**Hand-over after customer visit: heavyweight combat robot with CO2 flipper**

The customer drives at live robot events and wants a machine that wins by throwing opponents over. He is ordering one robot. There will be no series, so it must be right without a prototype, and his two-man crew must be able to repair it.

What he needs:
- Event class limit: 100 kg ready to fight.
- It throws a 100 kg opponent. The lifting edge must rise at least 600 mm.
- An opponent parked on the lifting edge must not stop the robot driving.
- Top speed at least 14 km/h. Fights last 3 minutes, on a flat steel floor in halls at 15 to 25 °C.
- However it lands, it should get back on its wheels by itself. It will be thrown and dropped itself.
- It travels through a hatch and in a crate: 1,100 mm long, 1,020 mm wide, 550 mm high, aerial not counted.

Given by the event or the customer:
- He owns a stock of 2 kg CO2 cylinders, 117 mm diameter and 387 mm long, neck M25 x 2, valve outlet W21.8 x 1/14. One must fit and be changeable.
- Gas downstream of the cylinder must be relieved at no more than 69 bar, and it must be possible to dump it by hand.
- A removable electrical link must be reachable from outside, clear of wheels and weapon. Loss of radio signal must make everything safe.
- Outside the arena the weapon must be locked mechanically, and the lock must hold against full gas pressure.
- Batteries come out for charging between fights.

Price: he will pay for about €25,000 of material, bought parts and shop time.

Our shop has saws, lathes, milling machines, a router, presses and welding. Nearby firms do laser cutting, casting, heat treatment, gear cutting, grinding, plating and moulding. Hydraulics, bearing and motor dealers deliver from stock.

**Design reasoning**

**What the throw asks for**

I aim at about 3 kJ per throw. The blade load then peaks at an estimated 9.7 kN. The other hard cases are a blade held down at the 69 bar relief pressure, a shot that misses, and a landing on one wheel. For the landing I take 5 kN on one tyre, about five times the robot's weight.

The first choice is pressure. A regulator at 15 bar would be gentler, but for the same thrust the bore grows from 80 to 80 x √(55/15) = 153 mm. That ram would not pass between frame members 116 mm apart. So I use bottle pressure directly, about 55 bar in a cool hall. An 80 mm bore gives 5.5 x 5,027 = 27.6 kN.

The arm hinges at the top rear, 354 mm up, and the ram pushes it 646 mm from the hinge. A shorter arm lever would need a bigger ram and load the hinge harder. The height limit sets how the ram lies: it measures 552 mm between pins when shut, so standing upright on a foot pin 37 mm above the floor it would reach 589 mm. At 45° its upper pin is at 428 mm.

Shut, the ram's line passes 402 mm from the hinge. That gives 27.6 x 0.402 = 11.1 kN m, or 12 kN at the blade edge 919 mm ahead. A 63 mm bore would give only 7.5 kN there, short of the peak. The 268 mm stroke swings the arm 42° and lifts the edge to about 700 mm.

**Keeping the tyres loaded**

I use two driven wheels and let the nose slide on two HDPE skids. Another pair of wheels alone would add 3.8 kg, and I have about 0.6 kg to spare.

The skids sit 519 mm ahead of the axle and the blade edge 652 mm. If the blade hung clear of the floor, 100 kg on it would lever 981 x 133/519 = 250 N off the tyres. So the blade rests on the floor and the opponent's weight goes straight down. Rubber pads on the frame's nose are trimmed until it does. The blade is 304 mm wide and made of 5 mm wear steel, because it slides all the time.

Each wheel has a 750 W, 3,200 rpm motor. A reduction of 9.92:1 turns the 260 mm tyre at 323 rpm, which is 15.8 km/h. A single stage from a 17-tooth, module 2 pinion would need a wheel 338 mm across, larger than the tyre. Two spur stages, 17:47 and 17:61, put the motor 126 mm behind the axle.

At the controllers' 80 A limit each wheel gets 45 N m, so the pair pushes with 90/0.13 = 690 N. The tyres carry about 830 N, so they slip first at any friction below 0.83. The same 90 N m exceeds the roughly 75 N m that holds the nose down. A tail skid, about 1 mm clear once the tyres sag, stops the nose from rising far.

The wheels' outer sides stay unguarded. A 30 mm tube around each, with 25 mm for the tyre to move, would make the robot 1,030 mm wide.

**A frame that one welder can build**

The price rules out a titanium or machined frame. I use S355 tube, mostly 30 x 30 mm, sawn and MIG welded in a jig. Walls are 1.5 mm in most rails, posts and stays, and 2 mm in the ties and diagonals that carry the ram's thrust. Two 30 x 50 x 2.5 mm spines carry the ram's foot. Ties and diagonals join foot and hinge, so most of the thrust closes within the frame.

Decks and rear board are 15 mm MDF, routed, under 1 mm titanium or aluminium skins. Thirteen pockets, 12 mm deep, take about 1.1 kg out of the rear board.

Drive plates are 5 mm laser-cut steel. The wheel overhangs its plate by 104 mm, so 5 kN makes 520 N m. Two stays, 118 mm apart in height, take that as 4.4 kN each, into the spine and its tie below and the diagonal above.

On a flat tail the robot would stand and could not right itself. I estimate its centre of gravity 408 mm ahead of the tail and 165 mm up. So it falls over the tail's upper edge, 364 mm up, once it leans more than atan(199/408) = 26°, and over the lower edge, 16 mm up, beyond atan(149/408) = 20°. Two hoops of 20 x 4 mm steel stand 107 mm out at half height, 180 mm up. Resting on them and the upper edge, the robot leans atan(107/184) = 30°; on them and the lower edge, atan(107/164) = 33°. It topples either way. The hoops share the rear board's outer bolts, well clear of the link, and weigh 0.5 kg together.

**Arm and ram**

Two 30 x 30 x 3 mm tubes form the beam; two 4 mm wall legs run down to the blade, with braces between. Flats are welded on where bending peaks. With the blade held down, the beam sees about 340 MPa at 55 bar and 420 MPa at 69 bar. The second figure is beyond S355's nominal yield, and so are the 390 MPa or so at the 63 bar of a 25 °C hall. This stays open: the beam needs at least a 4 mm wall, which would bring it just under yield but adds 1.1 kg, so 0.5 kg must come off elsewhere.

The ram's base is welded to a 90 x 5 mm barrel; its hoop stress is 6.9 x 80/(2 x 5) = 55 MPa. The aluminium head screws on so that the ram can be opened. The rod is turned from the solid with its eye. A missed shot ends on a polyurethane bumper and trapped air, with an estimated 70 kN at relief pressure. All three pivots use 20 mm hardened 42CrMo4 pins in bronze; in double shear that is 70,000/(2 x 313) = 112 MPa. Bending across the rod's eye governs: 35 kN x about 20 mm = 0.7 kN m, or some 900 MPa, which is why the pins are hardened to 40 HRC.

Shock cord pulls the arm shut. For the pits, a ball-lock pin joins a lug on the left leg to the frame, 603 mm from the hinge, where it must hold 23 kN at 69 bar.

**Gears, gas and current**

Gear cases are milled from 6061 in two halves; dowel holes are reamed through both, so each pair stays together. Hardened gears run on keyed shafts. Roller bearings carry the axle because the wheel overhangs. At one robot, casting tools would never pay. Motors, wheels, valves, buffer vessel and bearings are bought.

The stroke sweeps 1.35 litres, too much for a cylinder valve to pass in a fifth of a second. A 1.5 litre buffer therefore sits beside the ram, with a pilot-operated valve on its neck. An 8 mm feed meters the shot. Relief, dump and pilot valves share one drilled manifold on the left diagonal. The cylinder's hose joins the manifold's in a plain union on the right strut. A shut-off valve there would trap gas in the cylinder's hose, cut off from relief and dump, so the cylinder's own handwheel is the only shut-off. The cylinder lies on the right in two strapped cradles, between a neck yoke and a padded heel stop. The ram's hose has a swept end so that it rolls as the ram rocks 33°.

Two 24 V, 3.6 Ah packs lie along the angled side rails. Power leads are 10 mm², 16 mm² at the link. The link faces rearward through a window in the rear board. Signal loss vents the ram and brakes the drives.

**Putting it together**

The frame is welded and its sleeves reamed in line. Floor, trays and electronics follow, then the left drive, buffer and manifold. The ram goes in next, its foot pin passing through 30 mm holes in the right drive plate and rail. Right drive and bottle follow, then arm, hoses, batteries and covers. In service, three screws release a side panel and two nuts the battery's strap; the pack then unplugs and slides out. A drive comes out whole, since the motor's screws are inside the case.

**Check against the brief**

- Class limit 100 kg: to be tested on the scales; the estimate is 99.4 kg as drawn, and 100.5 kg with the 4 mm beam wall, so the 0.5 kg must come off first.
- Throw 100 kg: to be tested. The blade is 133 mm ahead of the skids, so the peak load will kick the tail up; what that takes from the 3 kJ is to be worked out.
- Edge rise 600 mm: met, about 700 mm.
- Driving with an opponent on the blade: to be tested; it will turn slowly. The blade drags with up to 981 N times its friction, the tyres pull with 830 N times theirs: both frictions are to be measured first.
- 14 km/h: met, 15.8 km/h at rated motor speed.
- Three minutes: to be tested. The packs last while the mean current stays below 7.2 Ah/0.05 h = 144 A; at the full 160 A the packs last 2.7 minutes. Shots per cylinder are to be counted on test.
- Self-righting: from its back or its side, to be tested. On its tail it cannot stay standing: the hoops lean it 30° or more, and 26° is enough.
- Being thrown: to be tested. The exposed wheels are the weak spot. Even with the tyre squashed 65 mm to its rim, 5 kN stops a fall of only 5,000 x 0.065/975 = 0.33 m. Axles, drive plates, stays and hoops must be worked out for higher falls, and strengthened where they fall short. A hard landing may also flatten a tail hoop, and then the robot could stand on its tail again; two bolts free the hoop.
- Crate and hatch: met, 1,090 x 920 x 482 mm without the aerial.
- Customer's cylinder: it fits, met; cradles, yoke and hose nut are drawn for 117 x 387 mm and W21.8 x 1/14. Changing one means opening its two straps, taking off its hose and untying the arm's cord: to be tried.
- Relief and hand dump: the dump is met from the cylinder's valve onward, with a knob. The relief is open: its valve is set to 69 bar, the limit itself, and must be ordered low enough to open by 69 bar with its tolerance included. To empty the robot, the crew shuts the cylinder first.
- Link: met, through a 70 x 50 mm window in the tail, over 200 mm inboard of the wheel and below the arm's hinge. Signal loss: to be tested on the finished robot.
- Weapon lock: to be proof-tested at 69 bar, since its whole pull acts on the left leg.
- Batteries out for charging: met, three screws and two nuts a side.
- Repair by the crew: to be tried. Drives, ram and covers unbolt; a bent frame or arm needs a welder.
- €25,000: not costed; that must be done before anything is ordered. Sawn tube, MDF decks, one pivot size and bought motors and valves serve it.

design.py (build123d, millimetres) builds the pieces and their assembly, and ends with product, the parts list, where each made piece names the folder of its shop programs. Its other words: bodies: what moves as one, the first standing still; joins: how the copies of a body hold; joints: a tree, each at 0 in the pose drawn; stops: copies that meet at the end of a range; loops: pins that close a linkage; couples: gears, screws, belts and cables; rolls: how it runs on the floor; cables: drawn only; order: each copy with the way it comes from, and how far; show: about six seconds of the product at work; along: threaded on before the wire is fixed; yearly: how many are made in a year; spec: the ratings, loads, sizes and flows of such a product; drives: what moves each axis; tools: tool points with their payload; tolerances: datums, sizes and fits that matter, by piece. Part 1 of 4:

FILE: design.py
"""Heavyweight combat robot: two driven wheels, a welded tube frame and a CO2 flipper.

x forward, y to the robot's left, z up; the origin is on the floor under the middle of the axle.
Pieces that come in pairs are laid out on the left: copy 1 is the left one, copy 2 the right one.
"""
from functools import cache
from math import acos, atan2, cos, degrees, pi, radians, sin, sqrt, tan

from build123d import *


X, Y, Z = Vector(1, 0, 0), Vector(0, 1, 0), Vector(0, 0, 1)
CLEAR = {3: 3.4, 4: 4.5, 5: 5.5, 6: 6.6, 8: 9}  # clearance holes
G14, G38, G34, M16F, M25F = (13.16, 1.337), (16.66, 1.337), (26.44, 1.814), (16, 1.5), (25, 2)  # ports G1/4, G3/8, G3/4 (ISO 228) and M16 x 1.5; bottle neck M25 x 2 (ISO 15245)
EDGE, EDGE_BREAK = 0.5, 0.25  # lead-in chamfer; the break on cut edges that a hand meets
RUN, SLIP, SEAT, ROLLER_SEAT, GEAR_PRESS = 0.05, 0.03, 0.01, 0.02, 0.03  # running and slip play; oversize of ball bearing seats (k5), roller bearing seats (m5) and gear seats
PRESS, CLOSE_IN = 0.08, 0.05  # oversize of a bronze bush, and what its bore is turned larger because pressing closes it
RIVET_NUT_D, RIVET_NUT_L = 9, 12  # M6, in every tube that a cover is screwed to

# ---- Frame
TUBE, TUBE_R = 30, 4
LIGHT_WALL, WALL, SPINE_WALL, ARM_WALL, LEG_WALL = 1.5, 2, 2.5, 3, 4
BASE_Z, TOP_Z, REAR_X, HALF_W = 12, 348, -315, 360
BASE_MID, BASE_TOP, TOP_MID, TOP_UNDER = BASE_Z + TUBE / 2, BASE_Z + TUBE, TOP_Z - TUBE / 2, TOP_Z - TUBE
REAR_MID, REAR_IN = REAR_X + TUBE / 2, REAR_X + TUBE
SPINE_Y, SPINE_H = 73, 50
SPINE_IN, SPINE_OUT, SPINE_TOP = SPINE_Y - TUBE / 2, SPINE_Y + TUBE / 2, BASE_Z + SPINE_H
OUTRIGGER_X, OUTRIGGER_Y = 150, 460
SIDE_SWEEP, SIDE_LEAN, SIDE_RAIL_L, FRONT_SWEEP = 31.5, 37, 415, 10
SIDE_POST_U, SIDE_H, STUB_L = 13, 381, 105
STRUT_FOOT_U, STRUT_LEAN = 350, 34
DIAGONAL_Z, DIAGONAL_SLOPE, DIAGONAL_TOE = 278, 23, 4
FOOT_TIE_X, HINGE_TIE_X, TIE_SLOPE, LOCK_TIE_SLOPE, NOSE_TIE_X = -30, -240, 54, 58, 495
FLAT_TUBE_H, LOWER_STAY_AT, UPPER_STAY_D, UPPER_STAY_AT = 20, (-32, 71), 20, (-65, 189)  # x and z of the stays behind each drive plate
PIN_WAY_D = 30  # through drive plates and rails, in line with the ram's foot pin
CROSS_RAIL_X, HANGER_X, HANGER_Y, GUARD_H = -13, -104, -290, 40
PLATE_T, PLATE_Y = 5, 313
PLATE_OUTLINE = [(-80, BASE_Z), (105, BASE_Z), (105, 150), (72, 215), (-66, 215), (-80, 198)]
PLATE_WINDOWS = [(50, 92, 54, 150), (-68, -42, 96, 170), (-30, 22, 172, 202)]  # x from, x to, z from, z to
SHELF_Z, SHELF_T, RIB_H, RIB_L, RIB_SWEEP = 215, 1.5, 40, 130, 16
SHELF_OUTLINE = [(-312, -SPINE_OUT), (-60, -SPINE_OUT), (-46, -120), (-46, -190), (-25, -215), (-8, -265), (-30, -PLATE_Y), (-72, -PLATE_Y), (-121, -307), (-170, -274), (-312, -135)]
RIB_FROM = (HANGER_X + 6, HANGER_Y + TUBE / 2)
TAB_L, TAB_W, TAB_T, TAB_REACH = 33, 20, 3, 24
CAP_T, PAD_T = 3, 8  # nose cap, and rest pad, which is trimmed until the blade lies on the floor
SKIRT_T, SKIRT_W, SKIRT_Z, SKIRT_OFF = 1.5, 130, 6, 20
SKIRT_STEPS = [15, (45, 15), 24, (45, 15), 52]  # straights and (angle, inside radius), from the lip up
FLOOR_T, SKID_L, SKID_W, SKID_AT, SKID_PITCH, SKID_EDGE, SKID_SINK, SKID_SLEEVE_D = 2, 90, 30, 80, 50, 3, (19, 6), 10
TAIL_SKID_W, TAIL_SKID_T, FLOOR_WINDOW = 20, 8, (-270, -90, 105, 295)

# ---- Covers
PANEL_T, PANEL_DROP = 2, 11
PANEL_OUTLINE = [(SIDE_POST_U, -PANEL_DROP), (372, -PANEL_DROP), (372, 82), (88, SIDE_H), (SIDE_POST_U, SIDE_H)]
PANEL_BOLT_V, STRUT_SCREW_AT, TIE_HOLE, TIE_HOLE_D = (64, 272), 64, (137, 300), 6
BOARD_T, SKIN_T = 15, 1
DECK_Z = TOP_Z + BOARD_T + SKIN_T
RIGHT_DECK = [(REAR_X, -348), (32, -262), (78, -230), (42, -60), (-140, -60), (REAR_X, -138)]
RIGHT_SKIN = [(-305, -338), (15, -281), (75, -234), (36, -60), (-140, -60), (-314, -137)]
LEFT_DECK = [(REAR_X, 125), (-245, 125), (-245, 60), (185, 60), (185, 100), (50, 218), (-255, 356), (REAR_X, 356)]
LEFT_SKIN = [(-312, 125), (-245, 125), (-245, 60), (180, 60), (180, 96), (46, 206), (-258, 340), (-310, 340)]
REAR_Z, REAR_BOARD_H, REAR_BOARD_W, REAR_SKIN_T, REAR_BOLT_Y = 16, 334, 736, 1, (-280, -130, 130, 280)
REAR_SKIN = [(320, REAR_Z), (320, 338), (200, 350), (100, 364)]
LINK_WINDOW = (70, 50)  # in the rear board and its skin
HOOP_W, HOOP_T, HOOP_Y, HOOP_END = 20, 4, REAR_BOLT_Y[-1], 8  # tail hoops, under the outer rear bolts; the last is from hole to end
HOOP_STEPS = [18, (37, 8), 164, (-74, 8), 164, (37, 8), 18]  # straights and (angle, inside radius), from foot to foot
REAR_POCKET, REAR_POCKET_R, REAR_POCKET_DEPTH, REAR_RIB, REAR_GRID = (114, 80), 10, 12, 12, (5, 3)  # in the rear board, under its skin
AERIAL_AT, AERIAL_H, LAMPS_AT, LAMP_D = (-107, 175), 270, [(-68, 173), (-40, 173)], 8
LAMP_L, LAMP_PITCH = 22, 0.75
LID_T, LID_A, LID_B = 10, (240, 315, -44, 57), (328, 388, -54, 140)  # x from, x to, y from, y to
LID_A_POSTS, LID_B_POSTS = [(x, y) for x in (249, 306) for y in (-28, 49)], [(358, -28), (358, 42)]

# ---- Arm
HINGE, ARM_RISE, ARM_L, ARM_Y, ARM_TAIL = Vector(-267, 0, 354), 8.5, 761, 39, 8
ARM_OUT = ARM_Y + TUBE / 2
LEG_Y, LEG_SLOPE, LEG_TOE_X, LEG_CAP_T = ARM_OUT + TUBE / 2, 51.5, 628, 2
BRACE_TOP_X, BRACE_FOOT_Z, BRACE_FOOT_Y = 412, 321, 58
BLADE_Z, BLADE_T, BLADE_BACK, BLADE_EDGE, BLADE_BACK_W, BLADE_W, BLADE_BEVEL, BLADE_LAND = 0, 5, 587, 652, 178, 304, 25, 1
COVER_W, COVER_T, FRONT_COVER, REAR_COVER, COVER_BOLTS = 96, 1, (205, 712), (10, 258), (228, 701)
NOSE_T, NOSE_LEFT_H, NOSE_RIGHT_H, NOSE_LIFT, NOSE_BOLTS = 1, 243, 152, 2, (18, 143)
DOUBLER_W, DOUBLER_TIP, LEG_DOUBLER, ARM_DOUBLER = 26, (10, 20), (290, 5), (340, 10)  # width and length of the tapered tips; length and thickness
FRONT_DOUBLER_AT, REAR_DOUBLER_AT, ARM_DOUBLER_AT, LEG_TIE_AT = 238, 168, 270, 85  # from the toe, or from the hinge
LOCK_Z, LUG_T, LUG_W, LUG_ROOT_W, LUG_HOLE, LUG_LAP, PACKER_L = 280, 6, 42, 56, 22, 18, 70  # weapon lock
CORD_BARS_X, CORD_BAR_D, CORD_BAR_L = (405, 95), 12, 236  # the cord turns under the first bar and is tied to the second

# ---- Pivots: one size for the hinge and both ends of the ram
PIN_D, PIN_HEAD_D, PIN_HEAD_H, PIN_SOCKET, PIN_SOCKET_H, PIN_THREAD, PIN_TAIL, PIN_FLOAT, PIN_LAND, RELIEF = 20, 27, 14, 14, 8, 16, 26, 0.5, 2.5, 4
SLEEVE_D, SLEEVE_L, BUSH_D, BUSH_L, FLANGE_D, FLANGE_T, ROD_BUSH_L = 32, 32, 24, 25, 30, 2.5, 45
LONG_GRIP, SHORT_GRIP = 2 * SPINE_Y + SLEEVE_L, 2 * ARM_Y + SLEEVE_L
RAM_PIN_ALONG, RAM_PIN_UNDER = 646, 22
FOOT = Vector(-15, 0, BASE_Z + SPINE_H / 2)

# ---- Ram; stations are measured from the foot pin
BARREL_D, BORE, ROD_D, ROD_PLAY, STROKE, BAR, RELIEF_BAR = 90, 80, 35, 0.1, 268, 55, 69
NECK_D, NECK_END, BASE_D, BASE_FROM, BARREL_FROM, BASE_TO = 45, 22, 84, 30, 60, 66
CHAMBER_D, CHAMBER_FROM, PORT_AT, PORT_FACE, PORT_SEAT_D = 48, 33, 42, 37, 28
PISTON_GAP, PISTON_L, PISTON_D, SPIGOT_D, ROD_THREAD, ROD_TAIL, PISTON_WASHER = 2, 32, 79.4, 24, 20, 26, (21, 37, 4)
EYE_D, EYE_HEEL, EYE_NOSE = 45, 20, 26  # the rod's thick end, behind and ahead of its pin
BUMPER_D, BUMPER_BORE, BUMPER_L = 64, 38, 88
RING_W, RING_ROOT, RING_AT, SEAL_W, SEAL_ROOT, SEAL_AT = 6.3, 77, (2, 23.7), 8, 68, 12
O_RING_AT, O_RING_W, O_RING_ROOT = 14, 3.3, 20
HEAD_D, HEAD_SKIRT, HEAD_T, HEAD_PITCH, VENT_D, VENT_R = 100, 25, 20, 2, 4, 37
GLAND_D, GLAND_FLATS, GLAND_T, GLAND_SPIGOT, GLAND_PCD, GLAND_SINK, GLAND_TAP = 74, 68, 12, 45, 58, 6.5, 14
GUIDE_D, GUIDE_L, WIPER_D, WIPER_T = 40, 20, 43, 5
GLAND_BORE, ROD_SEAL_D, ROD_SEAL_W, ROD_SEAL_AT, ROD_SEAL_FREE = 35.2, 42.3, 3.2, 2, (33.8, 2.3)  # the groove; bore and width of the seal before it is fitted
PISTON_GROOVES = [(RING_AT[0], RING_W, RING_ROOT), (SEAL_AT, SEAL_W, SEAL_ROOT), (RING_AT[1], RING_W, RING_ROOT)]
PISTON_AT = BASE_TO + PISTON_GAP
BARREL_TO = PISTON_AT + PISTON_L + STROKE + BUMPER_L
GLAND_AT = BARREL_TO + HEAD_T

# ---- Wheel drives; heights are measured outward from the drive plate
TYRE_D, TYRE_W, CROWN_R, TREAD, TREAD_BLOCKS, WHEEL_Y = 260, 86, 76, 3, 44, 417
SIDEWALL_RINGS, SIDEWALL_RING_D, SHOULDER_RIB_W = [(74, 38.5), (88, 42)], 2, 9  # radius and height of each moulded ring
RIM_SEAT_D, RIM_D, RIM_W, RIM_HUB_D, RIM_HUB = 108, 130, 76, 44, (-32, 28)
FIRST, SECOND, BACKLASH = (1.5, 17, 47), (2, 17, 61), 0.1  # module, pinion, wheel
LAY_X = -SECOND[0] * (SECOND[1] + SECOND[2]) / 2
MOTOR_X = LAY_X - FIRST[0] * (FIRST[1] + FIRST[2]) / 2
RATIO = FIRST[2] / FIRST[1] * SECOND[2] / SECOND[1]
FIRST_Z, SECOND_Z = (13, 25), (27, 43)
DRIVE_TILT = 6  # the motor stands this much above the axle's level
CASE_R, TAIL_R, CASE_WALL, CASE_FLANGE, CASE_FILLET = 84, 42.5, 5, 13.5, 6.5
GEAR_LID_T, GASKET_T, CASE_FLANGE_T, CAVITY_TOP, CASE_TOP = 12, 0.5, 8, 44, 49
CASE_Z = GEAR_LID_T + GASKET_T
OUT_BOSS, LAY_BOSS, LID_BOSS, LUG_R = (64, 67), (38, 55), (62, -8), 8  # diameter, height
OUT_BEARING, LAY_BEARING, SHAFT_SEAL = (25, 52, 15), (12, 28, 8), (32, 45, 7)  # NJ 205, 6001
OUT_HOUSING, LAY_HOUSING = OUT_BEARING[1] + SEAT, LAY_BEARING[1] + SEAT  # H7: the outer rings slide in by hand
CASE_BOLTS = [(x, s * y) for x, y in ((32, 68.5), (-52, 60)) for s in (1, -1)]
CASE_SCREWS = [(x, s * y) for x, y in ((67, 38.5), (-11, 76.5), (-143, 31.5)) for s in (1, -1)]
CASE_DOWELS, DOWEL_D, DOWEL_DRILL = [(77.5, 0), (-92, 50)], 5, 4.7  # drilled small in each piece, then reamed through both
CASE_JACKS = [(76, -15), (-78, 54.5)]  # M5, to lift the case off its dowels
LAY_SEAT_D, OUT_SEAT_D, COLLAR_D = 16, 30, 33
END_FLOAT, HUB_NIP = 0.3, 0.2  # spare depth of the lid's bearing seats; how far the wheel's hub is squeezed before the washer meets the axle
LAY_WEB, OUT_WEB = (12, 42), (30, 76)  # six lightening holes: diameter, pitch circle
HUB_FROM, HUB_TO = (WHEEL_Y - PLATE_Y + h for h in RIM_HUB)
KEYS = {"motor": (4, 4, 2.5, 10), "lay": (5, 5, 3, 10), "gear": (8, 7, 4, 14), "wheel": (8, 7, 4, 45)}  # DIN 6885: width, height, depth in the shaft, length
END_WASHER, AXLE_TAP, CASE_TAP = (30, 3), 20, 20
MOTOR_D, MOTOR_L, MOTOR_NOSE, MOTOR_BOSS_D, MOTOR_PILOT, MOTOR_SPINDLE, MOTOR_SHAFT, MOTOR_PCD = 125, 190, 30, 70, 32, 15, 12, 54
CIRCLIP = (11.5, 15, 1)  # DIN 471 12 x 1: groove, outside, thickness

# ---- Gas
BOTTLE_D, BOTTLE_L, BOTTLE_NECK, VESSEL_Z, BOTTLE_X, BOTTLE_Y = 117, 387, 34, 103, -15, -180
SHOULDER_L, NECK_L = 57, 25
YOKE_W, YOKE_T, YOKE_BORE, YOKE_HORN, YOKE_POST_TOP, HEEL_PAD_L = 56, 5, 36, 3, 80, 70
BUFFER_L, BUFFER_X, BUFFER_Y = 240, 75, 206
CRADLES_AT = [(122, BUFFER_Y), (210, BUFFER_Y), (70, BOTTLE_Y), (235, BOTTLE_Y)]
VALVE_FOOT_AT, VALVE_FOOT_Y = -20, 45  # the firing valve's feet, from the buffer's neck
CRADLE_W, CRADLE_H, CRADLE_T, CRADLE_BOLT, STRAP_T, STRAP_R, STRAP_GAP = 152, 58, 16, 68.5, 1.5, 1.5, 4.5
STUD_NUT_T = 3  # thin nuts make fixed studs of the bolts that come up through the floor
MANIFOLD, MANIFOLD_H, MANIFOLD_L, MANIFOLD_AT, MANIFOLD_DROP = 40, 45, 256, 268, 5
GALLERY_D, GALLERY_UNDER, MANIFOLD_BOLTS, MANIFOLD_TAP, HEAD_WAY_D = 14.5, 32, (66, 190), 18, 11
PORTS = {"dump": 26, "relief": 105, "pilot": 152, "inlet": 218}
PORT_DRILL, PORT_DEPTH, SPOT_FACE_D, SPOT_FACE_SINK = 11.8, 14, 30, 7
UNION_AT, UNION, UNION_SCREWS, UNION_PAD = 372, 30, [(-16, -10), (16, 10)], (50, 32, 6)  # the screws pass either side of the bore

# ---- Electrics
BATTERY, BATTERY_AT, BATTERY_PAD_T, BATTERY_STRAP = (186, 74, 54), (170, 73), 10, (20, 2, 14)  # along the side rail and in from its edge; strap: width, thickness, ear
TRAY_T, TRAY_FLOOR, TRAY_RIM, TRAY_PLAY, STRAP_PLAY, PAD_SQUEEZE = 12, 2, 5, 0.6, 2, 3
BATTERY_BOLT, BATTERY_PLUG, BATTERY_PLUG_Y = BATTERY[0] / 2 + 13.5, (40, 20, 18), 24
LINK, LINK_AT, RECEIVER, RECEIVER_AT, SHELF_UNIT_PITCH = (55, 60, 25), (-215, -126), (36, 62, 18), (-200, -185), 44
CONTROLLERS_X, FUSE_BLOCK_X, UNIT_PITCH = (-242, -166), -97, 60
PCB, PCB_AT, PCB_HOLES, PCB_SPACER = (72, 60, 1.6), (277, 10), (64, 52), 12
PCB_PLUGS = {"supply": (-30, -13, 5.08), "coil": (-30, 13, 5.08), "receiver": (-14, 24, 2.5), "power lamp": (1, 24, 2.5), "armed lamp": (14, 24, 2.5)}  # middle and pitch of the pins


# ================================================================ layout
def slope(angle):
    """The direction that rises by the angle from +x."""
    return Vector(cos(radians(angle)), 0, sin(radians(angle)))


def mirror_y(v):
    return Vector(v.X, -v.Y, v.Z)


def facing(origin, z, x=None):
    return Plane(origin=Vector(origin), x_dir=x, z_dir=z).location


def pair(plane, thickness=None):
    """A place on the left and its mirror image. With a thickness, the right copy is the piece turned over."""
    origin = plane.origin + plane.z_dir * (thickness or 0)
    return [plane.location, facing(mirror_y(origin), mirror_y(plane.z_dir) * (1 if thickness is None else -1), mirror_y(plane.x_dir))]


def across(x=None, y=None, z=None):
    """The plane square to one axis."""
    return Plane(origin=(x or 0, y or 0, z or 0), z_dir=X if x is not None else Y if y is not None else Z)


class Member:
    """A length of square tube from a toward b. shift moves it off that line (sideways, up); start and end are the planes of its saw cuts."""

    def __init__(self, a, b, up=Z, start=None, end=None, shift=(0, 0), h=TUBE, wall=WALL):
        a, b = Vector(a), Vector(b)
        way = (b - a).normalized()
        up = (up - way * up.dot(way)).normalized()
        on = a + up.cross(way) * shift[0] + up * shift[1]
        cuts = [start or Plane(origin=a, z_dir=way), end or Plane(origin=b, z_dir=way)]
        first, last = ((c.origin - on).dot(c.z_dir) / way.dot(c.z_dir) for c in cuts)
        self.plane, self.length, self.h, self.wall = Plane(origin=on + way * first, x_dir=way, z_dir=up), last - first, h, wall
        self.cuts = [tuple(degrees(atan2(-c.z_dir.dot(side) / c.z_dir.dot(way), 1)) for side in (self.plane.y_dir, up)) for c in cuts]  # mitre, bevel

    def point(self, along, side=0, up=0):
        return self.plane.from_local_coords((along, side, up))

    def face(self, side=0, up=0):
        """The plane of one of its four faces."""
        return Plane(origin=self.point(0, side * TUBE / 2, up * self.h / 2), z_dir=self.plane.y_dir * side + self.plane.z_dir * up)

    def local(self, point):
        return self.plane.to_local_coords(Vector(point))

    def places(self):
        """Left and right: a tube with mitres is turned over, one with bevels is not."""
        return pair(self.plane, 0 if max(abs(mitre) for mitre, _ in self.cuts) > 0.01 else None)


ARM = Plane(origin=HINGE, x_dir=slope(ARM_RISE), z_dir=slope(ARM_RISE + 90))
ARM_TOP, ARM_UNDER = ARM.offset(TUBE / 2), ARM.offset(-TUBE / 2)
RAM_PIN = ARM.from_local_coords((RAM_PIN_ALONG, 0, -RAM_PIN_UNDER))
RAM_L, RAM_WAY = (RAM_PIN - FOOT).length, (RAM_PIN - FOOT).normalized()
RAM = facing(FOOT, RAM_WAY, Y.cross(RAM_WAY))
ROD_EYE = RAM_L - PISTON_AT - PISTON_L


def corner_angle(a, b, opposite):
    return degrees(acos((a * a + b * b - opposite * opposite) / (2 * a * b)))


POST_L, LEVER_L = (FOOT - HINGE).length, (RAM_PIN - HINGE).length
SWING = corner_angle(POST_L, LEVER_L, RAM_L + STROKE) - corner_angle(POST_L, LEVER_L, RAM_L)
ROCK = corner_angle(POST_L, RAM_L, LEVER_L) - corner_angle(POST_L, RAM_L + STROKE, LEVER_L)

NOSE = Plane(origin=(LEG_TOE_X, 0, BLADE_Z + BLADE_T), x_dir=slope(180 - LEG_SLOPE), z_dir=slope(90 - LEG_SLOPE))  # front of the legs; x runs up them
FRAME_NOSE = NOSE.offset(-TUBE - PAD_T - CAP_T)
ARM_TUBE = Member(ARM.from_local_coords((ARM_TAIL, ARM_Y, 0)), ARM.from_local_coords((ARM_L, ARM_Y, 0)), wall=ARM_WALL)
LEG = Member(NOSE.origin + Y * LEG_Y, NOSE.origin + Y * LEG_Y + NOSE.x_dir, NOSE.z_dir, across(z=NOSE.origin.Z), ARM_TOP.offset(-LEG_CAP_T), (0, -TUBE / 2), wall=LEG_WALL)
BRACE_FOOT = NOSE.origin + NOSE.x_dir * ((BRACE_FOOT_Z - NOSE.origin.Z) / NOSE.x_dir.Z) + Y * BRACE_FOOT_Y
BRACE_TOP = ARM_UNDER.origin + ARM.x_dir * ((BRACE_TOP_X - ARM_UNDER.origin.X) / ARM.x_dir.X) + Y * ARM_Y
BRACE = Member(BRACE_FOOT, BRACE_TOP, X, NOSE.offset(LEG_DOUBLER[1]), ARM_UNDER, wall=ARM_WALL)
LEG_TIE = Member(*[NOSE.from_local_coords((LEG_TIE_AT, y, -TUBE / 2)) for y in (-ARM_OUT, ARM_OUT)], NOSE.z_dir)

SIDE_WAY = Vector(cos(radians(SIDE_SWEEP)), -sin(radians(SIDE_SWEEP)), 0)
SIDE_IN = SIDE_WAY.cross(Z) * cos(radians(SIDE_LEAN)) - Z * sin(radians(SIDE_LEAN))
SIDE = Plane(origin=(OUTRIGGER_X + TUBE / 2, OUTRIGGER_Y, BASE_TOP), x_dir=SIDE_WAY, z_dir=SIDE_IN)  # the inside of the sloping side panel
side = lambda u, v, depth=0: SIDE.from_local_coords((u, v, depth))
FRONT_CORNER, FRONT_WAY = side(SIDE_RAIL_L, 0), Vector(sin(radians(FRONT_SWEEP)), -cos(radians(FRONT_SWEEP)), 0)
CORNER_MITRE = Plane(origin=FRONT_CORNER, z_dir=SIDE_WAY + FRONT_WAY)
OUTSIDE_TOP = (-TUBE / 2, -TUBE / 2)  # a rail laid out by its upper outer edge

REAR_RAIL = Member((REAR_MID, -HALF_W, BASE_MID), (REAR_MID, HALF_W, BASE_MID), wall=LIGHT_WALL)
REAR_TOP_RAIL = Member((REAR_MID, TUBE - HALF_W, TOP_MID), (REAR_MID, HALF_W - TUBE, TOP_MID), wall=LIGHT_WALL)
CORNER_POST = Member((REAR_MID, HALF_W - TUBE / 2, BASE_TOP), (REAR_MID, HALF_W - TUBE / 2, TOP_Z), X, wall=LIGHT_WALL)
HINGE_POST = Member((REAR_MID, SPINE_Y, BASE_TOP), (REAR_MID, SPINE_Y, TOP_UNDER), X, wall=LIGHT_WALL)
SPINE = Member((REAR_IN, SPINE_Y, FOOT.Z), (0, SPINE_Y, FOOT.Z), end=FRAME_NOSE, h=SPINE_H, wall=SPINE_WALL)
CROSS_TIE, NOSE_TIE = (Member((x, -SPINE_IN, BASE_MID), (x, SPINE_IN, BASE_MID)) for x in (OUTRIGGER_X, NOSE_TIE_X))
OUTRIGGER = Member((OUTRIGGER_X, SPINE_OUT, BASE_MID), (OUTRIGGER_X, OUTRIGGER_Y, BASE_MID))
DRIVE_RAIL_Y = PLATE_Y + TUBE / 2
DRIVE_RAIL = Member((REAR_IN, DRIVE_RAIL_Y, BASE_MID), (OUTRIGGER_X - TUBE / 2, DRIVE_RAIL_Y, BASE_MID), wall=LIGHT_WALL)
SIDE_RAIL = Member(SIDE.origin, FRONT_CORNER, start=across(x=SIDE.origin.X), end=CORNER_MITRE, shift=OUTSIDE_TOP, wall=LIGHT_WALL)
FRONT_RAIL = Member(FRONT_CORNER, FRONT_CORNER + FRONT_WAY, start=CORNER_MITRE, end=across(y=SPINE_OUT), shift=OUTSIDE_TOP)
SIDE_POST = Member(side(SIDE_POST_U + TUBE / 2, 0, TUBE / 2), side(SIDE_POST_U + TUBE / 2, SIDE_H, TUBE / 2), -SIDE_IN, across(z=BASE_TOP), wall=LIGHT_WALL)
SIDE_STUB = Member(side(SIDE_POST_U + TUBE, SIDE_H - TUBE / 2, TUBE / 2), side(STUB_L, SIDE_H - TUBE / 2, TUBE / 2), -SIDE_IN, wall=LIGHT_WALL)
STRUT = Member(side(STRUT_FOOT_U, 0, TUBE / 2), side(STRUT_FOOT_U - tan(radians(STRUT_LEAN)), 1, TUBE / 2), -SIDE_IN, across(z=BASE_TOP), Plane(origin=side(0, SIDE_H - TUBE), z_dir=SIDE.y_dir), wall=LIGHT_WALL)
TOP_RAIL = Member((REAR_IN, HALF_W, TOP_Z), side(SIDE_POST_U, (TOP_Z - BASE_TOP) / SIDE.y_dir.Z), Z, across(x=REAR_IN), Plane(origin=side(SIDE_POST_U, 0), z_dir=SIDE_WAY), OUTSIDE_TOP, wall=LIGHT_WALL)
CROSS_RAIL = Member((CROSS_RAIL_X, SPINE_OUT, TOP_MID), (CROSS_RAIL_X, HALF_W, TOP_MID), end=TOP_RAIL.face(side=-1), wall=LIGHT_WALL)
RIGHT_INNER_RAIL = Member((REAR_IN, -SPINE_Y, TOP_MID), (CROSS_RAIL_X + TUBE / 2, -SPINE_Y, TOP_MID))
LEFT_INNER_RAIL = Member((REAR_IN, SPINE_Y, TOP_MID), (0, SPINE_Y, TOP_MID), end=FRAME_NOSE)
GUARD = Member(FRAME_NOSE.origin + Y * SPINE_Y, FRAME_NOSE.origin + Y * SPINE_Y + NOSE.x_dir, NOSE.z_dir, across(z=SPINE_TOP), across(z=TOP_UNDER), (0, -GUARD_H / 2), h=GUARD_H)
LOCK = GUARD.point((LOCK_Z - SPINE_TOP) / NOSE.x_dir.Z)
LOCK_DEPTH = -NOSE.to_local_coords(LOCK).Z  # behind the front of the legs
DIAGONAL = Member((REAR_IN, SPINE_Y, DIAGONAL_Z), Vector(REAR_IN, SPINE_Y, DIAGONAL_Z) + slope(-DIAGONAL_SLOPE), Z, across(x=REAR_IN), across(z=SPINE_TOP))
DIAGONAL_CUT_L = DIAGONAL.length + (TUBE / 2 - DIAGONAL_TOE) / tan(radians(DIAGONAL_SLOPE))  # sawn square here; the foot is milled
FOOT_TIE = Member((FOOT_TIE_X, SPINE_Y, SPINE_TOP), Vector(FOOT_TIE_X, SPINE_Y, SPINE_TOP) + slope(180 - TIE_SLOPE), X, across(z=SPINE_TOP), DIAGONAL.face(up=-1))
HINGE_TIE = Member((HINGE_TIE_X, SPINE_Y, TOP_UNDER), Vector(HINGE_TIE_X, SPINE_Y, TOP_UNDER) + slope(-TIE_SLOPE), X, across(z=TOP_UNDER), DIAGONAL.face(up=1))
LOCK_TIE = Member(LOCK, LOCK - slope(LOCK_TIE_SLOPE), X, GUARD.face(up=-1), DIAGONAL.face(up=1), wall=LIGHT_WALL)
STAY_L = PLATE_Y - PLATE_T - SPINE_OUT
LOWER_STAY = Member(*[(LOWER_STAY_AT[0], y, LOWER_STAY_AT[1]) for y in (SPINE_OUT, SPINE_OUT + STAY_L)], X, h=FLAT_TUBE_H, wall=LIGHT_WALL)
BOTTLE_RAIL_TOP = BASE_Z + FLAT_TUBE_H
BOTTLE_RAIL = Member(*[(x, -BOTTLE_Y, BASE_Z + FLAT_TUBE_H / 2) for x in (OUTRIGGER_X + TUBE / 2, FRONT_CORNER.X)], end=FRONT_RAIL.face(side=-1), h=FLAT_TUBE_H, wall=LIGHT_WALL)  # on the right only
YOKE_X = BOTTLE_X + BOTTLE_L - NECK_L - SHOULDER_L * (1 - sqrt(1 - (YOKE_BORE / BOTTLE_D) ** 2))  # where the bottle's shoulder meets it
YOKE_POST = Member(*[(YOKE_X + YOKE_T + TUBE / 2, BOTTLE_Y, z) for z in (BOTTLE_RAIL_TOP, YOKE_POST_TOP)], X)
HANGER = Member((HANGER_X, HANGER_Y, SHELF_Z + SHELF_T), (HANGER_X, HANGER_Y, TOP_UNDER), X, wall=LIGHT_WALL)
RIB_WAY = Vector(sin(radians(RIB_SWEEP)), cos(radians(RIB_SWEEP)), 0)
RIB = Plane(origin=(*RIB_FROM, SHELF_Z + SHELF_T), x_dir=RIB_WAY, z_dir=RIB_WAY.cross(Z))  # the rib's rear face
TRAY_AT = side(BATTERY_AT[0], 0) + SIDE_WAY.cross(Z) * BATTERY_AT[1] - Z * TUBE

FLOOR_BOLTS = {"rear": [(REAR_MID, 240)], "drive": [(x, DRIVE_RAIL_Y) for x in (-200, 115)], "spine": [(x, SPINE_Y) for x in (-240, 440)],
               "outrigger": [(OUTRIGGER_X, y) for y in (120, 250)], "side": [tuple(SIDE_RAIL.point(u))[:2] for u in (100, 250)],
               "skid": [tuple(FRONT_RAIL.point(SKID_AT + s * SKID_PITCH / 2))[:2] for s in (-1, 1)]}
both = lambda spots: [(x, s * y) for s in (1, -1) for x, y in spots]
REAR_DECK_SCREW = (REAR_MID, 232)
TABS = [Plane(origin=(-228, SPINE_OUT, TOP_Z - TAB_T), x_dir=Y, z_dir=Z),
        Plane(origin=TOP_RAIL.point(170, -TUBE / 2, TUBE / 2 - TAB_T), x_dir=-TOP_RAIL.plane.y_dir, z_dir=Z), Plane(origin=(CROSS_RAIL_X + TUBE / 2, 165, TOP_Z - TAB_T), x_dir=X, z_dir=Z)]
DECK_SCREWS = [tuple(tab.from_local_coords((TAB_REACH, 0, 0)))[:2] for tab in TABS]
PANEL_BOLTS = [(SIDE_POST_U + TUBE / 2, v) for v in PANEL_BOLT_V]
PANEL_SCREW = tuple(SIDE.to_local_coords(STRUT.point(STRUT_SCREW_AT)))[:2]
REAR_BOLTS = [(y, z) for z in (BASE_MID, TOP_MID) for y in REAR_BOLT_Y]
LINK_WINDOW_AT = (LINK_AT[1], SHELF_Z + SHELF_T + LINK[2] / 2)
REAR_CELLS = [(cell.position.X, cell.position.Y + (BASE_MID + TOP_MID) / 2) for cell in GridLocations(*(size + REAR_RIB for size in REAR_POCKET), *REAR_GRID)]
REAR_POCKETS = [cell for cell in REAR_CELLS if any(abs(cell[k] - LINK_WINDOW_AT[k]) > (REAR_POCKET[k] + LINK_WINDOW[k]) / 2 + REAR_RIB for k in (0, 1))]
MOTOR_SCREWS = [(MOTOR_X + MOTOR_PCD / 2 * cos(radians(a)), MOTOR_PCD / 2 * sin(radians(a))) for a in range(45, 360, 90)]
GLAND_SCREWS = [(GLAND_PCD / 2 * cos(radians(a)), GLAND_PCD / 2 * sin(radians(a))) for a in range(30, 360, 60)]
POSTS = LID_A_POSTS + LID_B_POSTS + [(BUFFER_X + VALVE_FOOT_AT, BUFFER_Y + s * VALVE_FOOT_Y) for s in (-1, 1)]
CRADLE_BOLTS = [(x, y + s * CRADLE_BOLT) for x, y in CRADLES_AT for s in (-1, 1)]
TRAY_BOLTS = both([tuple(TRAY_AT + SIDE_WAY * (s * BATTERY_BOLT))[:2] for s in (-1, 1)])
SHELF_UNIT_SCREWS = [(x + s * SHELF_UNIT_PITCH / 2, y) for x, y in (LINK_AT, RECEIVER_AT) for s in (-1, 1)]
UNIT_SCREWS = [(x, s * UNIT_PITCH / 2) for x in (*CONTROLLERS_X, FUSE_BLOCK_X) for s in (-1, 1)]
PCB_SCREWS = [(PCB_AT[0] + a * PCB_HOLES[0] / 2, PCB_AT[1] + b * PCB_HOLES[1] / 2) for a in (-1, 1) for b in (-1, 1)]


# ================================================================ sketches that several pieces share
def half_section(points):
    """Half of a turned piece, from (radius, z). A third figure chamfers that corner, or rounds it if negative."""
    with BuildSketch(Plane.XZ) as s:
        with BuildLine():
            Polyline([p[:2] for p in points], close=True)
        make_face()
        for r, z, size in (p for p in points if len(p) == 3):
            corner = s.vertices().sort_by_distance((r, z, 0))[0]
            chamfer(corner, size) if size > 0 else fillet(corner, -size)
    return s.sketch


def ring_section(bore, outside, z0, z1, edge=EDGE):
    return half_section([(d / 2, z, edge) if edge else (d / 2, z) for d, z in ((bore, z0), (outside, z0), (outside, z1), (bore, z1))])


def outline(points, radius=0, holes=()):
    """A flat outline with rounded corners; holes are (diameter, spots)."""
    with BuildSketch() as s:
        turn = sum(a[0] * b[1] - a[1] * b[0] for a, b in zip(points, [*points[1:], points[0]]))
        Polygon(*(points if turn > 0 else points[::-1]), align=None)
        if radius:
            fillet(s.vertices(), radius)
        for d, spots in holes:
            with Locations(*spots):
                Circle(d / 2, mode=Mode.SUBTRACT)
    return s.sketch


def box_points(x0, x1, y0, y1):
    return [(x0, y0), (x1, y0), (x1, y1), (x0, y1)]


def plate(sketch, thickness):
    with BuildPart() as p:
        extrude(sketch, thickness)
    return p.part


def ring(bore, outside, length, edge=0):
    with BuildPart() as p:
        revolve(ring_section(bore, outside, 0, length, edge), Axis.Z)
    return p.part


def sawn(member, length=None):
    """The tube as it leaves the saw, along x. With a length, its far end is cut square there."""
    with BuildPart() as p:
        with BuildSketch(Plane.YZ.offset(-2 * TUBE)):
            RectangleRounded(TUBE, member.h, TUBE_R)
            RectangleRounded(TUBE - 2 * member.wall, member.h - 2 * member.wall, max(TUBE_R - member.wall, 0.1), mode=Mode.SUBTRACT)
        extrude(amount=member.length + 4 * TUBE)
        for x, (mitre, bevel), keep in ((0, member.cuts[0], Keep.TOP), (length or member.length, (0, 0) if length else member.cuts[1], Keep.BOTTOM)):
            split(bisect_by=Plane(origin=(x, 0, 0), z_dir=(1, -tan(radians(mitre)), -tan(radians(bevel)))), keep=keep)
    return p.part


def filed(member, *ends):
    """The sawn tube with the edges of its open ends broken, inside and out: 0 is its start, -1 its far end."""
    with BuildPart() as p:
        add(sawn(member))
        chamfer([edge for end in ends for edge in p.faces().sort_by(Axis.X)[end].edges()], EDGE_BREAK)
    return p.part


def drilled(member, d, down=(), sideways=(), blank=None):
    """The tube with holes through both walls, down or sideways through the given points of the robot."""
    with BuildPart() as p:
        add(blank or sawn(member))
        with Locations(*[facing(member.local(s), Z) for s in down], *[facing(member.local(s), Y) for s in sideways]):
            Cylinder(d / 2, 2 * SPINE_H, mode=Mode.SUBTRACT)
    return p.part


def pierced(member, spots, way, d=RIVET_NUT_D, blank=None):
    """The tube with holes in one wall only, at points of the robot on the face that looks along way."""
    with BuildPart() as p:
        add(blank or sawn(member))
        with Locations(*[facing(member.local(s), member.local(Vector(s) + way) - member.local(s)) for s in spots]):
            Cylinder(d / 2, 4 * member.wall, mode=Mode.SUBTRACT)
    return p.part


def bent_strip(start, heading, steps, thickness, width):
    """Sheet bent along y. Its underside starts at (x, z) with that heading; steps are straights and (angle, inside radius)."""
    way = slope(heading)
    at = Vector(start[0], 0, start[1]) + slope(heading + 90) * (thickness / 2)
    with BuildPart() as p:
        with BuildSketch(Plane(origin=at, x_dir=Y, z_dir=way)):
            Rectangle(width, thickness)
        with BuildLine(Plane.XZ):
            for step in steps:
                leg = JernArc(at, way, step[1] + thickness / 2, step[0]) if isinstance(step, tuple) else Line((at.X, at.Z), ((at + way * step).X, (at + way * step).Z))
                heading += step[0] if isinstance(step, tuple) else 0
                end = leg @ 1
                at, way = Vector(end.X, 0, end.Y + end.Z), slope(heading)
        sweep()
    return p.part


at_level = lambda spots, z=BASE_Z: [(x, y, z) for x, y in spots]


# ================================================================ frame
def make_rear_rail():
    tube = pierced(REAR_RAIL, at_level(both(FLOOR_BOLTS["rear"])), -Z, blank=filed(REAR_RAIL, 0, -1))
    return pierced(REAR_RAIL, [(REAR_X, y, BASE_MID) for y in REAR_BOLT_Y], -X, blank=tube)


def make_rear_top_rail():
    tube = pierced(REAR_TOP_RAIL, at_level(both([REAR_DECK_SCREW]), TOP_Z), Z)
    return pierced(REAR_TOP_RAIL, [(REAR_X, y, TOP_MID) for y in REAR_BOLT_Y], -X, blank=tube)


def make_corner_post():
    return sawn(CORNER_POST)


def make_hinge_post():
    return sawn(HINGE_POST)


def make_spine():
    tube = pierced(SPINE, at_level(FLOOR_BOLTS["spine"]), -Z)
    tube = drilled(SPINE, SLEEVE_D, sideways=[FOOT + Y * SPINE_Y], blank=tube)
    return drilled(SPINE, CORD_BAR_D, sideways=[(x, SPINE_Y, FOOT.Z) for x in CORD_BARS_X], blank=tube)


def make_foot_tie():
    """With the hinge tie, it joins the ram's foot straight to the hinge."""
    return sawn(FOOT_TIE)


def make_hinge_tie():
    return sawn(HINGE_TIE)


def make_lock_tie():
    """Braces the left bay: it takes the weapon lock's pull from the guard down to the diagonal's foot."""
    return sawn(LOCK_TIE)


def make_lower_stay():
    """The two stays take the overhung wheel's moment off the drive plate. The right lower one is also the bottle's heel stop."""
    return sawn(LOWER_STAY)


def make_upper_stay():
    return ring(UPPER_STAY_D - 2 * LIGHT_WALL, UPPER_STAY_D, STAY_L)


def make_bottle_rail():
    """Carries the bottle's front cradle and its yoke."""
    return sawn(BOTTLE_RAIL)


def make_yoke_post():
    return sawn(YOKE_POST)


def make_neck_yoke():
    """The bottle's neck drops into it, and its shoulder bears on it when the robot rams."""
    foot, knee = BOTTLE_RAIL_TOP - VESSEL_Z, YOKE_POST_TOP - VESSEL_Z
    half = [(TUBE / 2, foot), (YOKE_W / 2, knee), (YOKE_W / 2, YOKE_HORN)]
    with BuildPart() as p:
        with BuildSketch():
            add(outline(half + [(-y, z) for y, z in half[::-1]], 3))
            Circle(YOKE_BORE / 2, mode=Mode.SUBTRACT)
            Rectangle(YOKE_BORE, YOKE_BORE, align=(Align.CENTER, Align.MIN), mode=Mode.SUBTRACT)
        extrude(amount=YOKE_T)
    return p.part


def make_heel_pad():
    """Squeezed 1 mm, it keeps the bottle up against the yoke."""
    return plate(outline(box_points(-HEEL_PAD_L / 2, HEEL_PAD_L / 2, TUBE_R - TUBE / 2, TUBE / 2 - TUBE_R), 3), PAD_T)


def make_cross_tie():
    """Joins the spines: one in line with the outriggers, one behind the nose."""
    return sawn(CROSS_TIE)


def make_outrigger():
    return pierced(OUTRIGGER, at_level(FLOOR_BOLTS["outrigger"]), -Z, blank=filed(OUTRIGGER, -1))


def make_drive_rail():
    """The drive plate, welded along it, bridges the saddle that the ram's foot pin passes through."""
    tube = pierced(DRIVE_RAIL, at_level(FLOOR_BOLTS["drive"]), -Z)
    return drilled(DRIVE_RAIL, PIN_WAY_D, sideways=[FOOT + Y * DRIVE_RAIL_Y], blank=tube)


def make_side_rail():
    """Drilled right through, since it is turned over for the other side; so is the front rail."""
    return drilled(SIDE_RAIL, RIVET_NUT_D, at_level(FLOOR_BOLTS["side"], BASE_MID))


def make_front_rail():
    return drilled(FRONT_RAIL, RIVET_NUT_D, at_level(FLOOR_BOLTS["skid"], BASE_MID))


def make_side_post():
    return pierced(SIDE_POST, [side(*bolt) for bolt in PANEL_BOLTS], -SIDE_IN)


def make_side_stub():
    return sawn(SIDE_STUB)


def make_left_strut():
    return pierced(STRUT, [side(*PANEL_SCREW)], -SIDE_IN)


def make_right_strut():
    with BuildPart() as p:
        add(mirror(make_left_strut(), Plane.XZ, mode=Mode.PRIVATE))
    return p.part


def make_union_pad():
    """Welded inside the right strut, and tapped for the hose union."""
    return plate(outline(box_points(-UNION_PAD[0] / 2, UNION_PAD[0] / 2, -UNION_PAD[1] / 2, UNION_PAD[1] / 2), 2, [(5, UNION_SCREWS)]), UNION_PAD[2])


def make_top_rail():
    return sawn(TOP_RAIL)


def make_cross_rail():
    return sawn(CROSS_RAIL)


def make_left_inner_rail():
    """The hinge sleeve lies in a saddle in its top."""
    return drilled(LEFT_INNER_RAIL, SLEEVE_D, sideways=[HINGE + Y * SPINE_Y])


def make_right_inner_rail():
    return drilled(RIGHT_INNER_RAIL, SLEEVE_D, sideways=[HINGE - Y * SPINE_Y])


def make_guard():
    """The weapon lock's sleeve is welded through it."""
    return drilled(GUARD, SLEEVE_D, sideways=[LOCK])


def make_diagonal():
    """Ties the hinge to the spine. Its foot is too flat for the saw and is milled. The manifold's screws pass through one wall and clamp the other."""
    tube = sawn(DIAGONAL, DIAGONAL_CUT_L)
    for d, way in ((CLEAR[6], 1), (HEAD_WAY_D, -1)):
        tube = pierced(DIAGONAL, [DIAGONAL.point(MANIFOLD_AT + x, way * TUBE / 2) for x in MANIFOLD_BOLTS], Y * way, d, tube)
    with BuildPart() as p:
        add(tube)
        split(bisect_by=Plane(origin=(DIAGONAL.length, 0, 0), z_dir=slope(90 + DIAGONAL_SLOPE)), keep=Keep.TOP)
    return p.part


def make_hanger():
    return sawn(HANGER)


def make_drive_plate():
    """Stands on edge beside the drive rail; the gearbox's pilot enters its large hole."""
    bolts = [Vector(spot).rotate(Axis.Z, -DRIVE_TILT) + Y * (TYRE_D / 2) for spot in CASE_BOLTS]
    with BuildPart() as p:
        extrude(outline(PLATE_OUTLINE, 3, [(LID_BOSS[0] + 0.5, [(0, TYRE_D / 2)]), (CLEAR[8], bolts), (PIN_WAY_D, [(FOOT.X, FOOT.Z)])]), PLATE_T)
        for window in PLATE_WINDOWS:
            extrude(outline(box_points(*window), 10), PLATE_T, mode=Mode.SUBTRACT)
    return p.part


def make_shelf():
    return plate(outline(SHELF_OUTLINE, 2, [(CLEAR[4], SHELF_UNIT_SCREWS)]), SHELF_T)


def make_shelf_rib():
    return plate(outline(box_points(0.5, RIB_L, 0, RIB_H)), SHELF_T)


def make_deck_tab():
    return plate(outline(box_points(0, TAB_L, -TAB_W / 2, TAB_W / 2), holes=[(RIVET_NUT_D, [(TAB_REACH, 0)])]), TAB_T)


NOSE_CAP_L = SPINE_H / sin(radians(LEG_SLOPE)) - 2 * CAP_T


def make_nose_cap():
    return plate(outline(box_points(-NOSE_CAP_L / 2, NOSE_CAP_L / 2, -TUBE / 2, TUBE / 2), 3), CAP_T)


def make_rest_pad():
    return plate(outline(box_points(8 - NOSE_CAP_L / 2, NOSE_CAP_L / 2 - 4, 4 - TUBE / 2, TUBE / 2 - 4), 3), PAD_T)


def make_cord_bar():
    with BuildPart() as p:
        Cylinder(CORD_BAR_D / 2, CORD_BAR_L)
        Hole(CORD_BAR_D / 2 - WALL)
    return p.part


LIP, (LIP_TURN, LIP_R) = SKIRT_STEPS[:2]
SKIRT_STRIP = ((LIP * sin(radians(LIP_TURN)) + LIP_R * (1 - cos(radians(LIP_TURN))) + SKIRT_T, 0), 90 + LIP_TURN, [LIP, (-LIP_TURN, LIP_R), *SKIRT_STEPS[2:]], SKIRT_T, SKIRT_W)


def make_skirt():
    """Its upright middle lies on the front rail, at x = 0; the lip points forward and down."""
    return bent_strip(*SKIRT_STRIP)


# ================================================================ floor and covers
def make_floor():
    toe = FRONT_RAIL.point(FRONT_RAIL.length, TUBE / 2 - 3)
    corner, heel = side(SIDE_RAIL_L - 2, 0) + SIDE_WAY.cross(Z) * 3, side(0, 0) + SIDE_WAY.cross(Z) * 3
    notch = [(REAR_IN + 4, SKID_L / 2 + 6), (REAR_X, SKID_L / 2 + 6)]  # round the tail skid
    edge = [*notch, (REAR_X, PLATE_Y + TUBE), (OUTRIGGER_X - TUBE / 2, PLATE_Y + TUBE), (OUTRIGGER_X - TUBE / 2, heel.Y), (heel.X, heel.Y), (corner.X, corner.Y), (toe.X, SPINE_OUT)]
    bolts = both([spot for row in FLOOR_BOLTS.values() for spot in row]) + CRADLE_BOLTS + TRAY_BOLTS
    with BuildPart() as p:
        extrude(outline(edge + [(x, -y) for x, y in edge[::-1]], 4, [(CLEAR[6], bolts), (CLEAR[5], POSTS), (CLEAR[4], UNIT_SCREWS), (CLEAR[3], PCB_SCREWS)]), FLOOR_T)
        for s in (1, -1):  # hand holes under the motors' terminals
            extrude(outline([(x, s * y) for x, y in box_points(*FLOOR_WINDOW)], 30), FLOOR_T, mode=Mode.SUBTRACT)
    return p.part


def make_skid():
    """The nose slides on two of these; shims set its height. Each bolt is sunk below the wearing face and clamps a steel sleeve, not the plastic."""
    with BuildPart() as p:
        extrude(outline(box_points(-SKID_L / 2, SKID_L / 2, -SKID_W / 2, SKID_W / 2), 8), BASE_Z - FLOOR_T)
        chamfer(p.edges().group_by(Axis.Z)[0], SKID_EDGE)
        with Locations(*[facing((s * SKID_PITCH / 2, 0, 0), -Z) for s in (-1, 1)]):
            CounterBoreHole(SKID_SLEEVE_D / 2, SKID_SINK[0] / 2, SKID_SINK[1])
    return p.part


def make_tail_skid():
    """Stands about 1 mm clear once the tyres carry the robot, so that a hard push cannot lift the blade by more than 3 mm."""
    return plate(outline(box_points(-SKID_L / 2, SKID_L / 2, -TAIL_SKID_W / 2, TAIL_SKID_W / 2), 8), TAIL_SKID_T)


def make_side_panel():
    return plate(outline(PANEL_OUTLINE, 1, [(CLEAR[6], [*PANEL_BOLTS, PANEL_SCREW]), (TIE_HOLE_D, [TIE_HOLE])]), PANEL_T)


RIGHT_DECK_HOLES = [(CLEAR[6], [(x, -y) for x, y in (*DECK_SCREWS, REAR_DECK_SCREW)])]
LEFT_DECK_HOLES = [(CLEAR[6], [*DECK_SCREWS, REAR_DECK_SCREW, AERIAL_AT]), (LAMP_D + 0.5, LAMPS_AT)]


def make_right_deck_board():
    return plate(outline(RIGHT_DECK, 4, RIGHT_DECK_HOLES), BOARD_T)

def make_right_deck_skin():
    return plate(outline(RIGHT_SKIN, 1, RIGHT_DECK_HOLES), SKIN_T)


def make_left_deck_board():
    return plate(outline(LEFT_DECK, 6, LEFT_DECK_HOLES), BOARD_T)


def make_left_deck_skin():
    return plate(outline(LEFT_SKIN, 1, LEFT_DECK_HOLES), SKIN_T)


def rear_cover(points, radius, thickness):
    """Bolt holes, and the window that the link is pulled through."""
    with BuildPart() as p:
        with BuildSketch():
            add(outline(points, radius, [(CLEAR[6], REAR_BOLTS)]))
            with Locations(LINK_WINDOW_AT):
                RectangleRounded(*LINK_WINDOW, 10, mode=Mode.SUBTRACT)
        extrude(amount=thickness)
    return p.part


def make_rear_board():
    """Pocketed under its skin to keep the robot in its weight class; solid at the rim, at the bolts and round the link's window."""
    with BuildPart() as p:
        add(rear_cover(box_points(-REAR_BOARD_W / 2, REAR_BOARD_W / 2, REAR_Z, REAR_Z + REAR_BOARD_H), 12, BOARD_T))
        with BuildSketch():
            with Locations(*REAR_POCKETS):
                RectangleRounded(*REAR_POCKET, REAR_POCKET_R)
        extrude(amount=REAR_POCKET_DEPTH, mode=Mode.SUBTRACT)
    return p.part


def make_rear_skin():
    return rear_cover(REAR_SKIN + [(-y, z) for y, z in REAR_SKIN[::-1]], 4, REAR_SKIN_T)


HOOP_HOLE = (TOP_MID - BASE_MID) / 2
HOOP_STRIP = ((-HOOP_HOLE - HOOP_END, 0), 0, HOOP_STEPS, HOOP_T, HOOP_W)


def make_tail_hoop():
    """Two of these keep the robot from standing on its tail: leaning on them and on either rear edge, it topples."""
    with BuildPart() as p:
        add(bent_strip(*HOOP_STRIP))
        with Locations((HOOP_HOLE, 0), (-HOOP_HOLE, 0)):
            Hole(CLEAR[6] / 2)
    return p.part


def make_board_lid():
    return plate(outline(box_points(*LID_A), 2, [(CLEAR[5], LID_A_POSTS)]), LID_T)


def make_front_lid():
    return plate(outline(box_points(*LID_B), 2, [(CLEAR[5], LID_B_POSTS)]), LID_T)


# ================================================================ arm
def make_arm_tube():
    """Saddled at the tail for the hinge hub, and underneath for the ram's sleeve."""
    tube = drilled(ARM_TUBE, SLEEVE_D, sideways=[HINGE + Y * ARM_Y, RAM_PIN + Y * ARM_Y], blank=filed(ARM_TUBE, -1))
    return pierced(ARM_TUBE, [ARM_TOP.from_local_coords((x, ARM_Y, 0)) for x in COVER_BOLTS], ARM.z_dir, blank=tube)


def make_leg():
    return pierced(LEG, [NOSE.from_local_coords((x, 0, 0)) + Y * LEG_Y for x in NOSE_BOLTS], NOSE.z_dir)


def doubler(length, thickness):
    """A flat welded along a tube where its bending peaks; the tips taper, so that the stress fades out."""
    tip, taper = DOUBLER_TIP[0] / 2, DOUBLER_TIP[1]
    edge = [(0, tip), (taper, DOUBLER_W / 2), (length - taper, DOUBLER_W / 2), (length, tip)]
    return plate(outline(edge + [(x, -y) for x, y in edge[::-1]], 3), thickness)


def make_leg_doubler():
    return doubler(*LEG_DOUBLER)


def make_arm_doubler():
    return doubler(*ARM_DOUBLER)


def make_leg_tie():
    """Behind the nose face; it makes both legs share a load on one corner of the blade."""
    return sawn(LEG_TIE)


def make_lock_packer():
    """Stands the lug off the leg, so that it passes outside the guard."""
    return plate(outline(box_points(-PACKER_L / 2, PACKER_L / 2, LOCK_DEPTH - TUBE + TUBE_R, LOCK_DEPTH - TUBE_R), 3), LUG_T)


def make_lock_lug():
    """Reaches back from the left leg to the guard, where the lock pin holds the arm shut."""
    edge = [(LUG_W / 2, 0), (LUG_ROOT_W / 2, LOCK_DEPTH - TUBE), (LUG_ROOT_W / 2, LOCK_DEPTH - TUBE + TUBE_R + LUG_LAP)]
    with BuildPart() as p:
        with BuildSketch():
            add(outline(edge + [(-x, y) for x, y in edge[::-1]]))
            Circle(LUG_W / 2)
            Circle(LUG_HOLE / 2, mode=Mode.SUBTRACT)
        extrude(amount=LUG_T)
    return p.part


def make_leg_cap():
    half = TUBE / 2 / sin(radians(LEG_SLOPE + ARM_RISE))
    return plate(outline(box_points(-half, half, -TUBE / 2, TUBE / 2), TUBE_R), LEG_CAP_T)


def make_left_brace():
    return sawn(BRACE)


def make_right_brace():
    with BuildPart() as p:
        add(mirror(make_left_brace(), Plane.XZ, mode=Mode.PRIVATE))
    return p.part


def blade_blank():
    reach = BLADE_EDGE - BLADE_BACK
    return plate(outline([(0, -BLADE_BACK_W / 2), (reach, -BLADE_W / 2), (reach, BLADE_W / 2), (0, BLADE_BACK_W / 2)], 1), BLADE_T)


def make_blade():
    """It slides on the floor, so that an opponent standing on it does not lever the tyres up about the skids."""
    with BuildPart() as p:
        add(blade_blank())
        split(bisect_by=Plane(origin=(BLADE_EDGE - BLADE_BACK, 0, BLADE_LAND), z_dir=slope(90 - BLADE_BEVEL)), keep=Keep.BOTTOM)
    return p.part


def make_front_cover():
    return plate(outline(box_points(*FRONT_COVER, -COVER_W / 2, COVER_W / 2), 1, [(CLEAR[6], both([(x, ARM_Y) for x in COVER_BOLTS]))]), COVER_T)


def make_rear_cover():
    """Laps over the front strip."""
    return plate(outline(box_points(*REAR_COVER, -COVER_W / 2, COVER_W / 2), 1, [(CLEAR[6], both([(COVER_BOLTS[0], ARM_Y)]))]), COVER_T)


def make_nose_face():
    half = LEG_Y + TUBE / 2
    return plate(outline([(NOSE_LIFT, -half), (NOSE_LEFT_H, -half), (NOSE_RIGHT_H, half), (NOSE_LIFT, half)], 1, [(CLEAR[6], both([(x, LEG_Y) for x in NOSE_BOLTS]))]), NOSE_T)


# ================================================================ pivots
def make_sleeve():
    """Reamed in line with its partner after welding; the ram's foot pair through the ways in the drive plates."""
    with BuildPart() as p:
        revolve(ring_section(PIN_D, SLEEVE_D, -SLEEVE_L / 2, SLEEVE_L / 2), Axis.Z)
    return p.part


def make_hub():
    """Reamed after welding."""
    with BuildPart() as p:
        revolve(ring_section(BUSH_D, SLEEVE_D, -ARM_OUT, ARM_OUT), Axis.Z)
    return p.part


def make_hub_bush():
    r, bore = (BUSH_D + PRESS) / 2, (PIN_D + CLOSE_IN) / 2
    with BuildPart() as p:
        revolve(half_section([(bore, -BUSH_L, EDGE), (r, -BUSH_L, EDGE), (r, 0), (FLANGE_D / 2, 0), (FLANGE_D / 2, FLANGE_T, EDGE), (bore, FLANGE_T, EDGE)]), Axis.Z)
    return p.part


def make_rod_bush():
    with BuildPart() as p:
        revolve(ring_section(PIN_D + CLOSE_IN, BUSH_D + PRESS, -ROD_BUSH_L / 2, ROD_BUSH_L / 2), Axis.Z)
    return p.part


def pin_blank(grip):
    """A socket-headed shoulder pin, 40 HRC; washer and lock nut seat on the shoulder, and so cannot draw the sleeves together."""
    r, thread, shoulder, pilot = (PIN_D - RUN) / 2, PIN_THREAD / 2, -grip - PIN_FLOAT, PIN_HEAD_H - PIN_SOCKET_H - 1.5
    land = shoulder - PIN_LAND  # centres the washer
    with BuildPart() as p:
        revolve(half_section([(0, -grip - PIN_TAIL), (thread, -grip - PIN_TAIL, 1.5), (thread, land - RELIEF), (thread - 1.5, land - RELIEF), (thread - 1.5, land), (thread, land), (thread, shoulder), (r, shoulder, EDGE),
                              (r, 0), (PIN_HEAD_D / 2, 0), (PIN_HEAD_D / 2, PIN_HEAD_H, 1), (PIN_SOCKET / 2, PIN_HEAD_H), (PIN_SOCKET / 2, pilot), (0, pilot)]), Axis.Z)
    return p.part


def pivot_pin(grip):
    with BuildPart() as p:
        add(pin_blank(grip))
        with BuildSketch(Plane.XY.offset(PIN_HEAD_H)):
            RegularPolygon(PIN_SOCKET / 2 + 0.01, 6, major_radius=False)
        extrude(amount=-PIN_SOCKET_H, mode=Mode.SUBTRACT)
    return p.part


def make_long_pin():
    return pivot_pin(LONG_GRIP)


def make_short_pin():
    return pivot_pin(SHORT_GRIP)
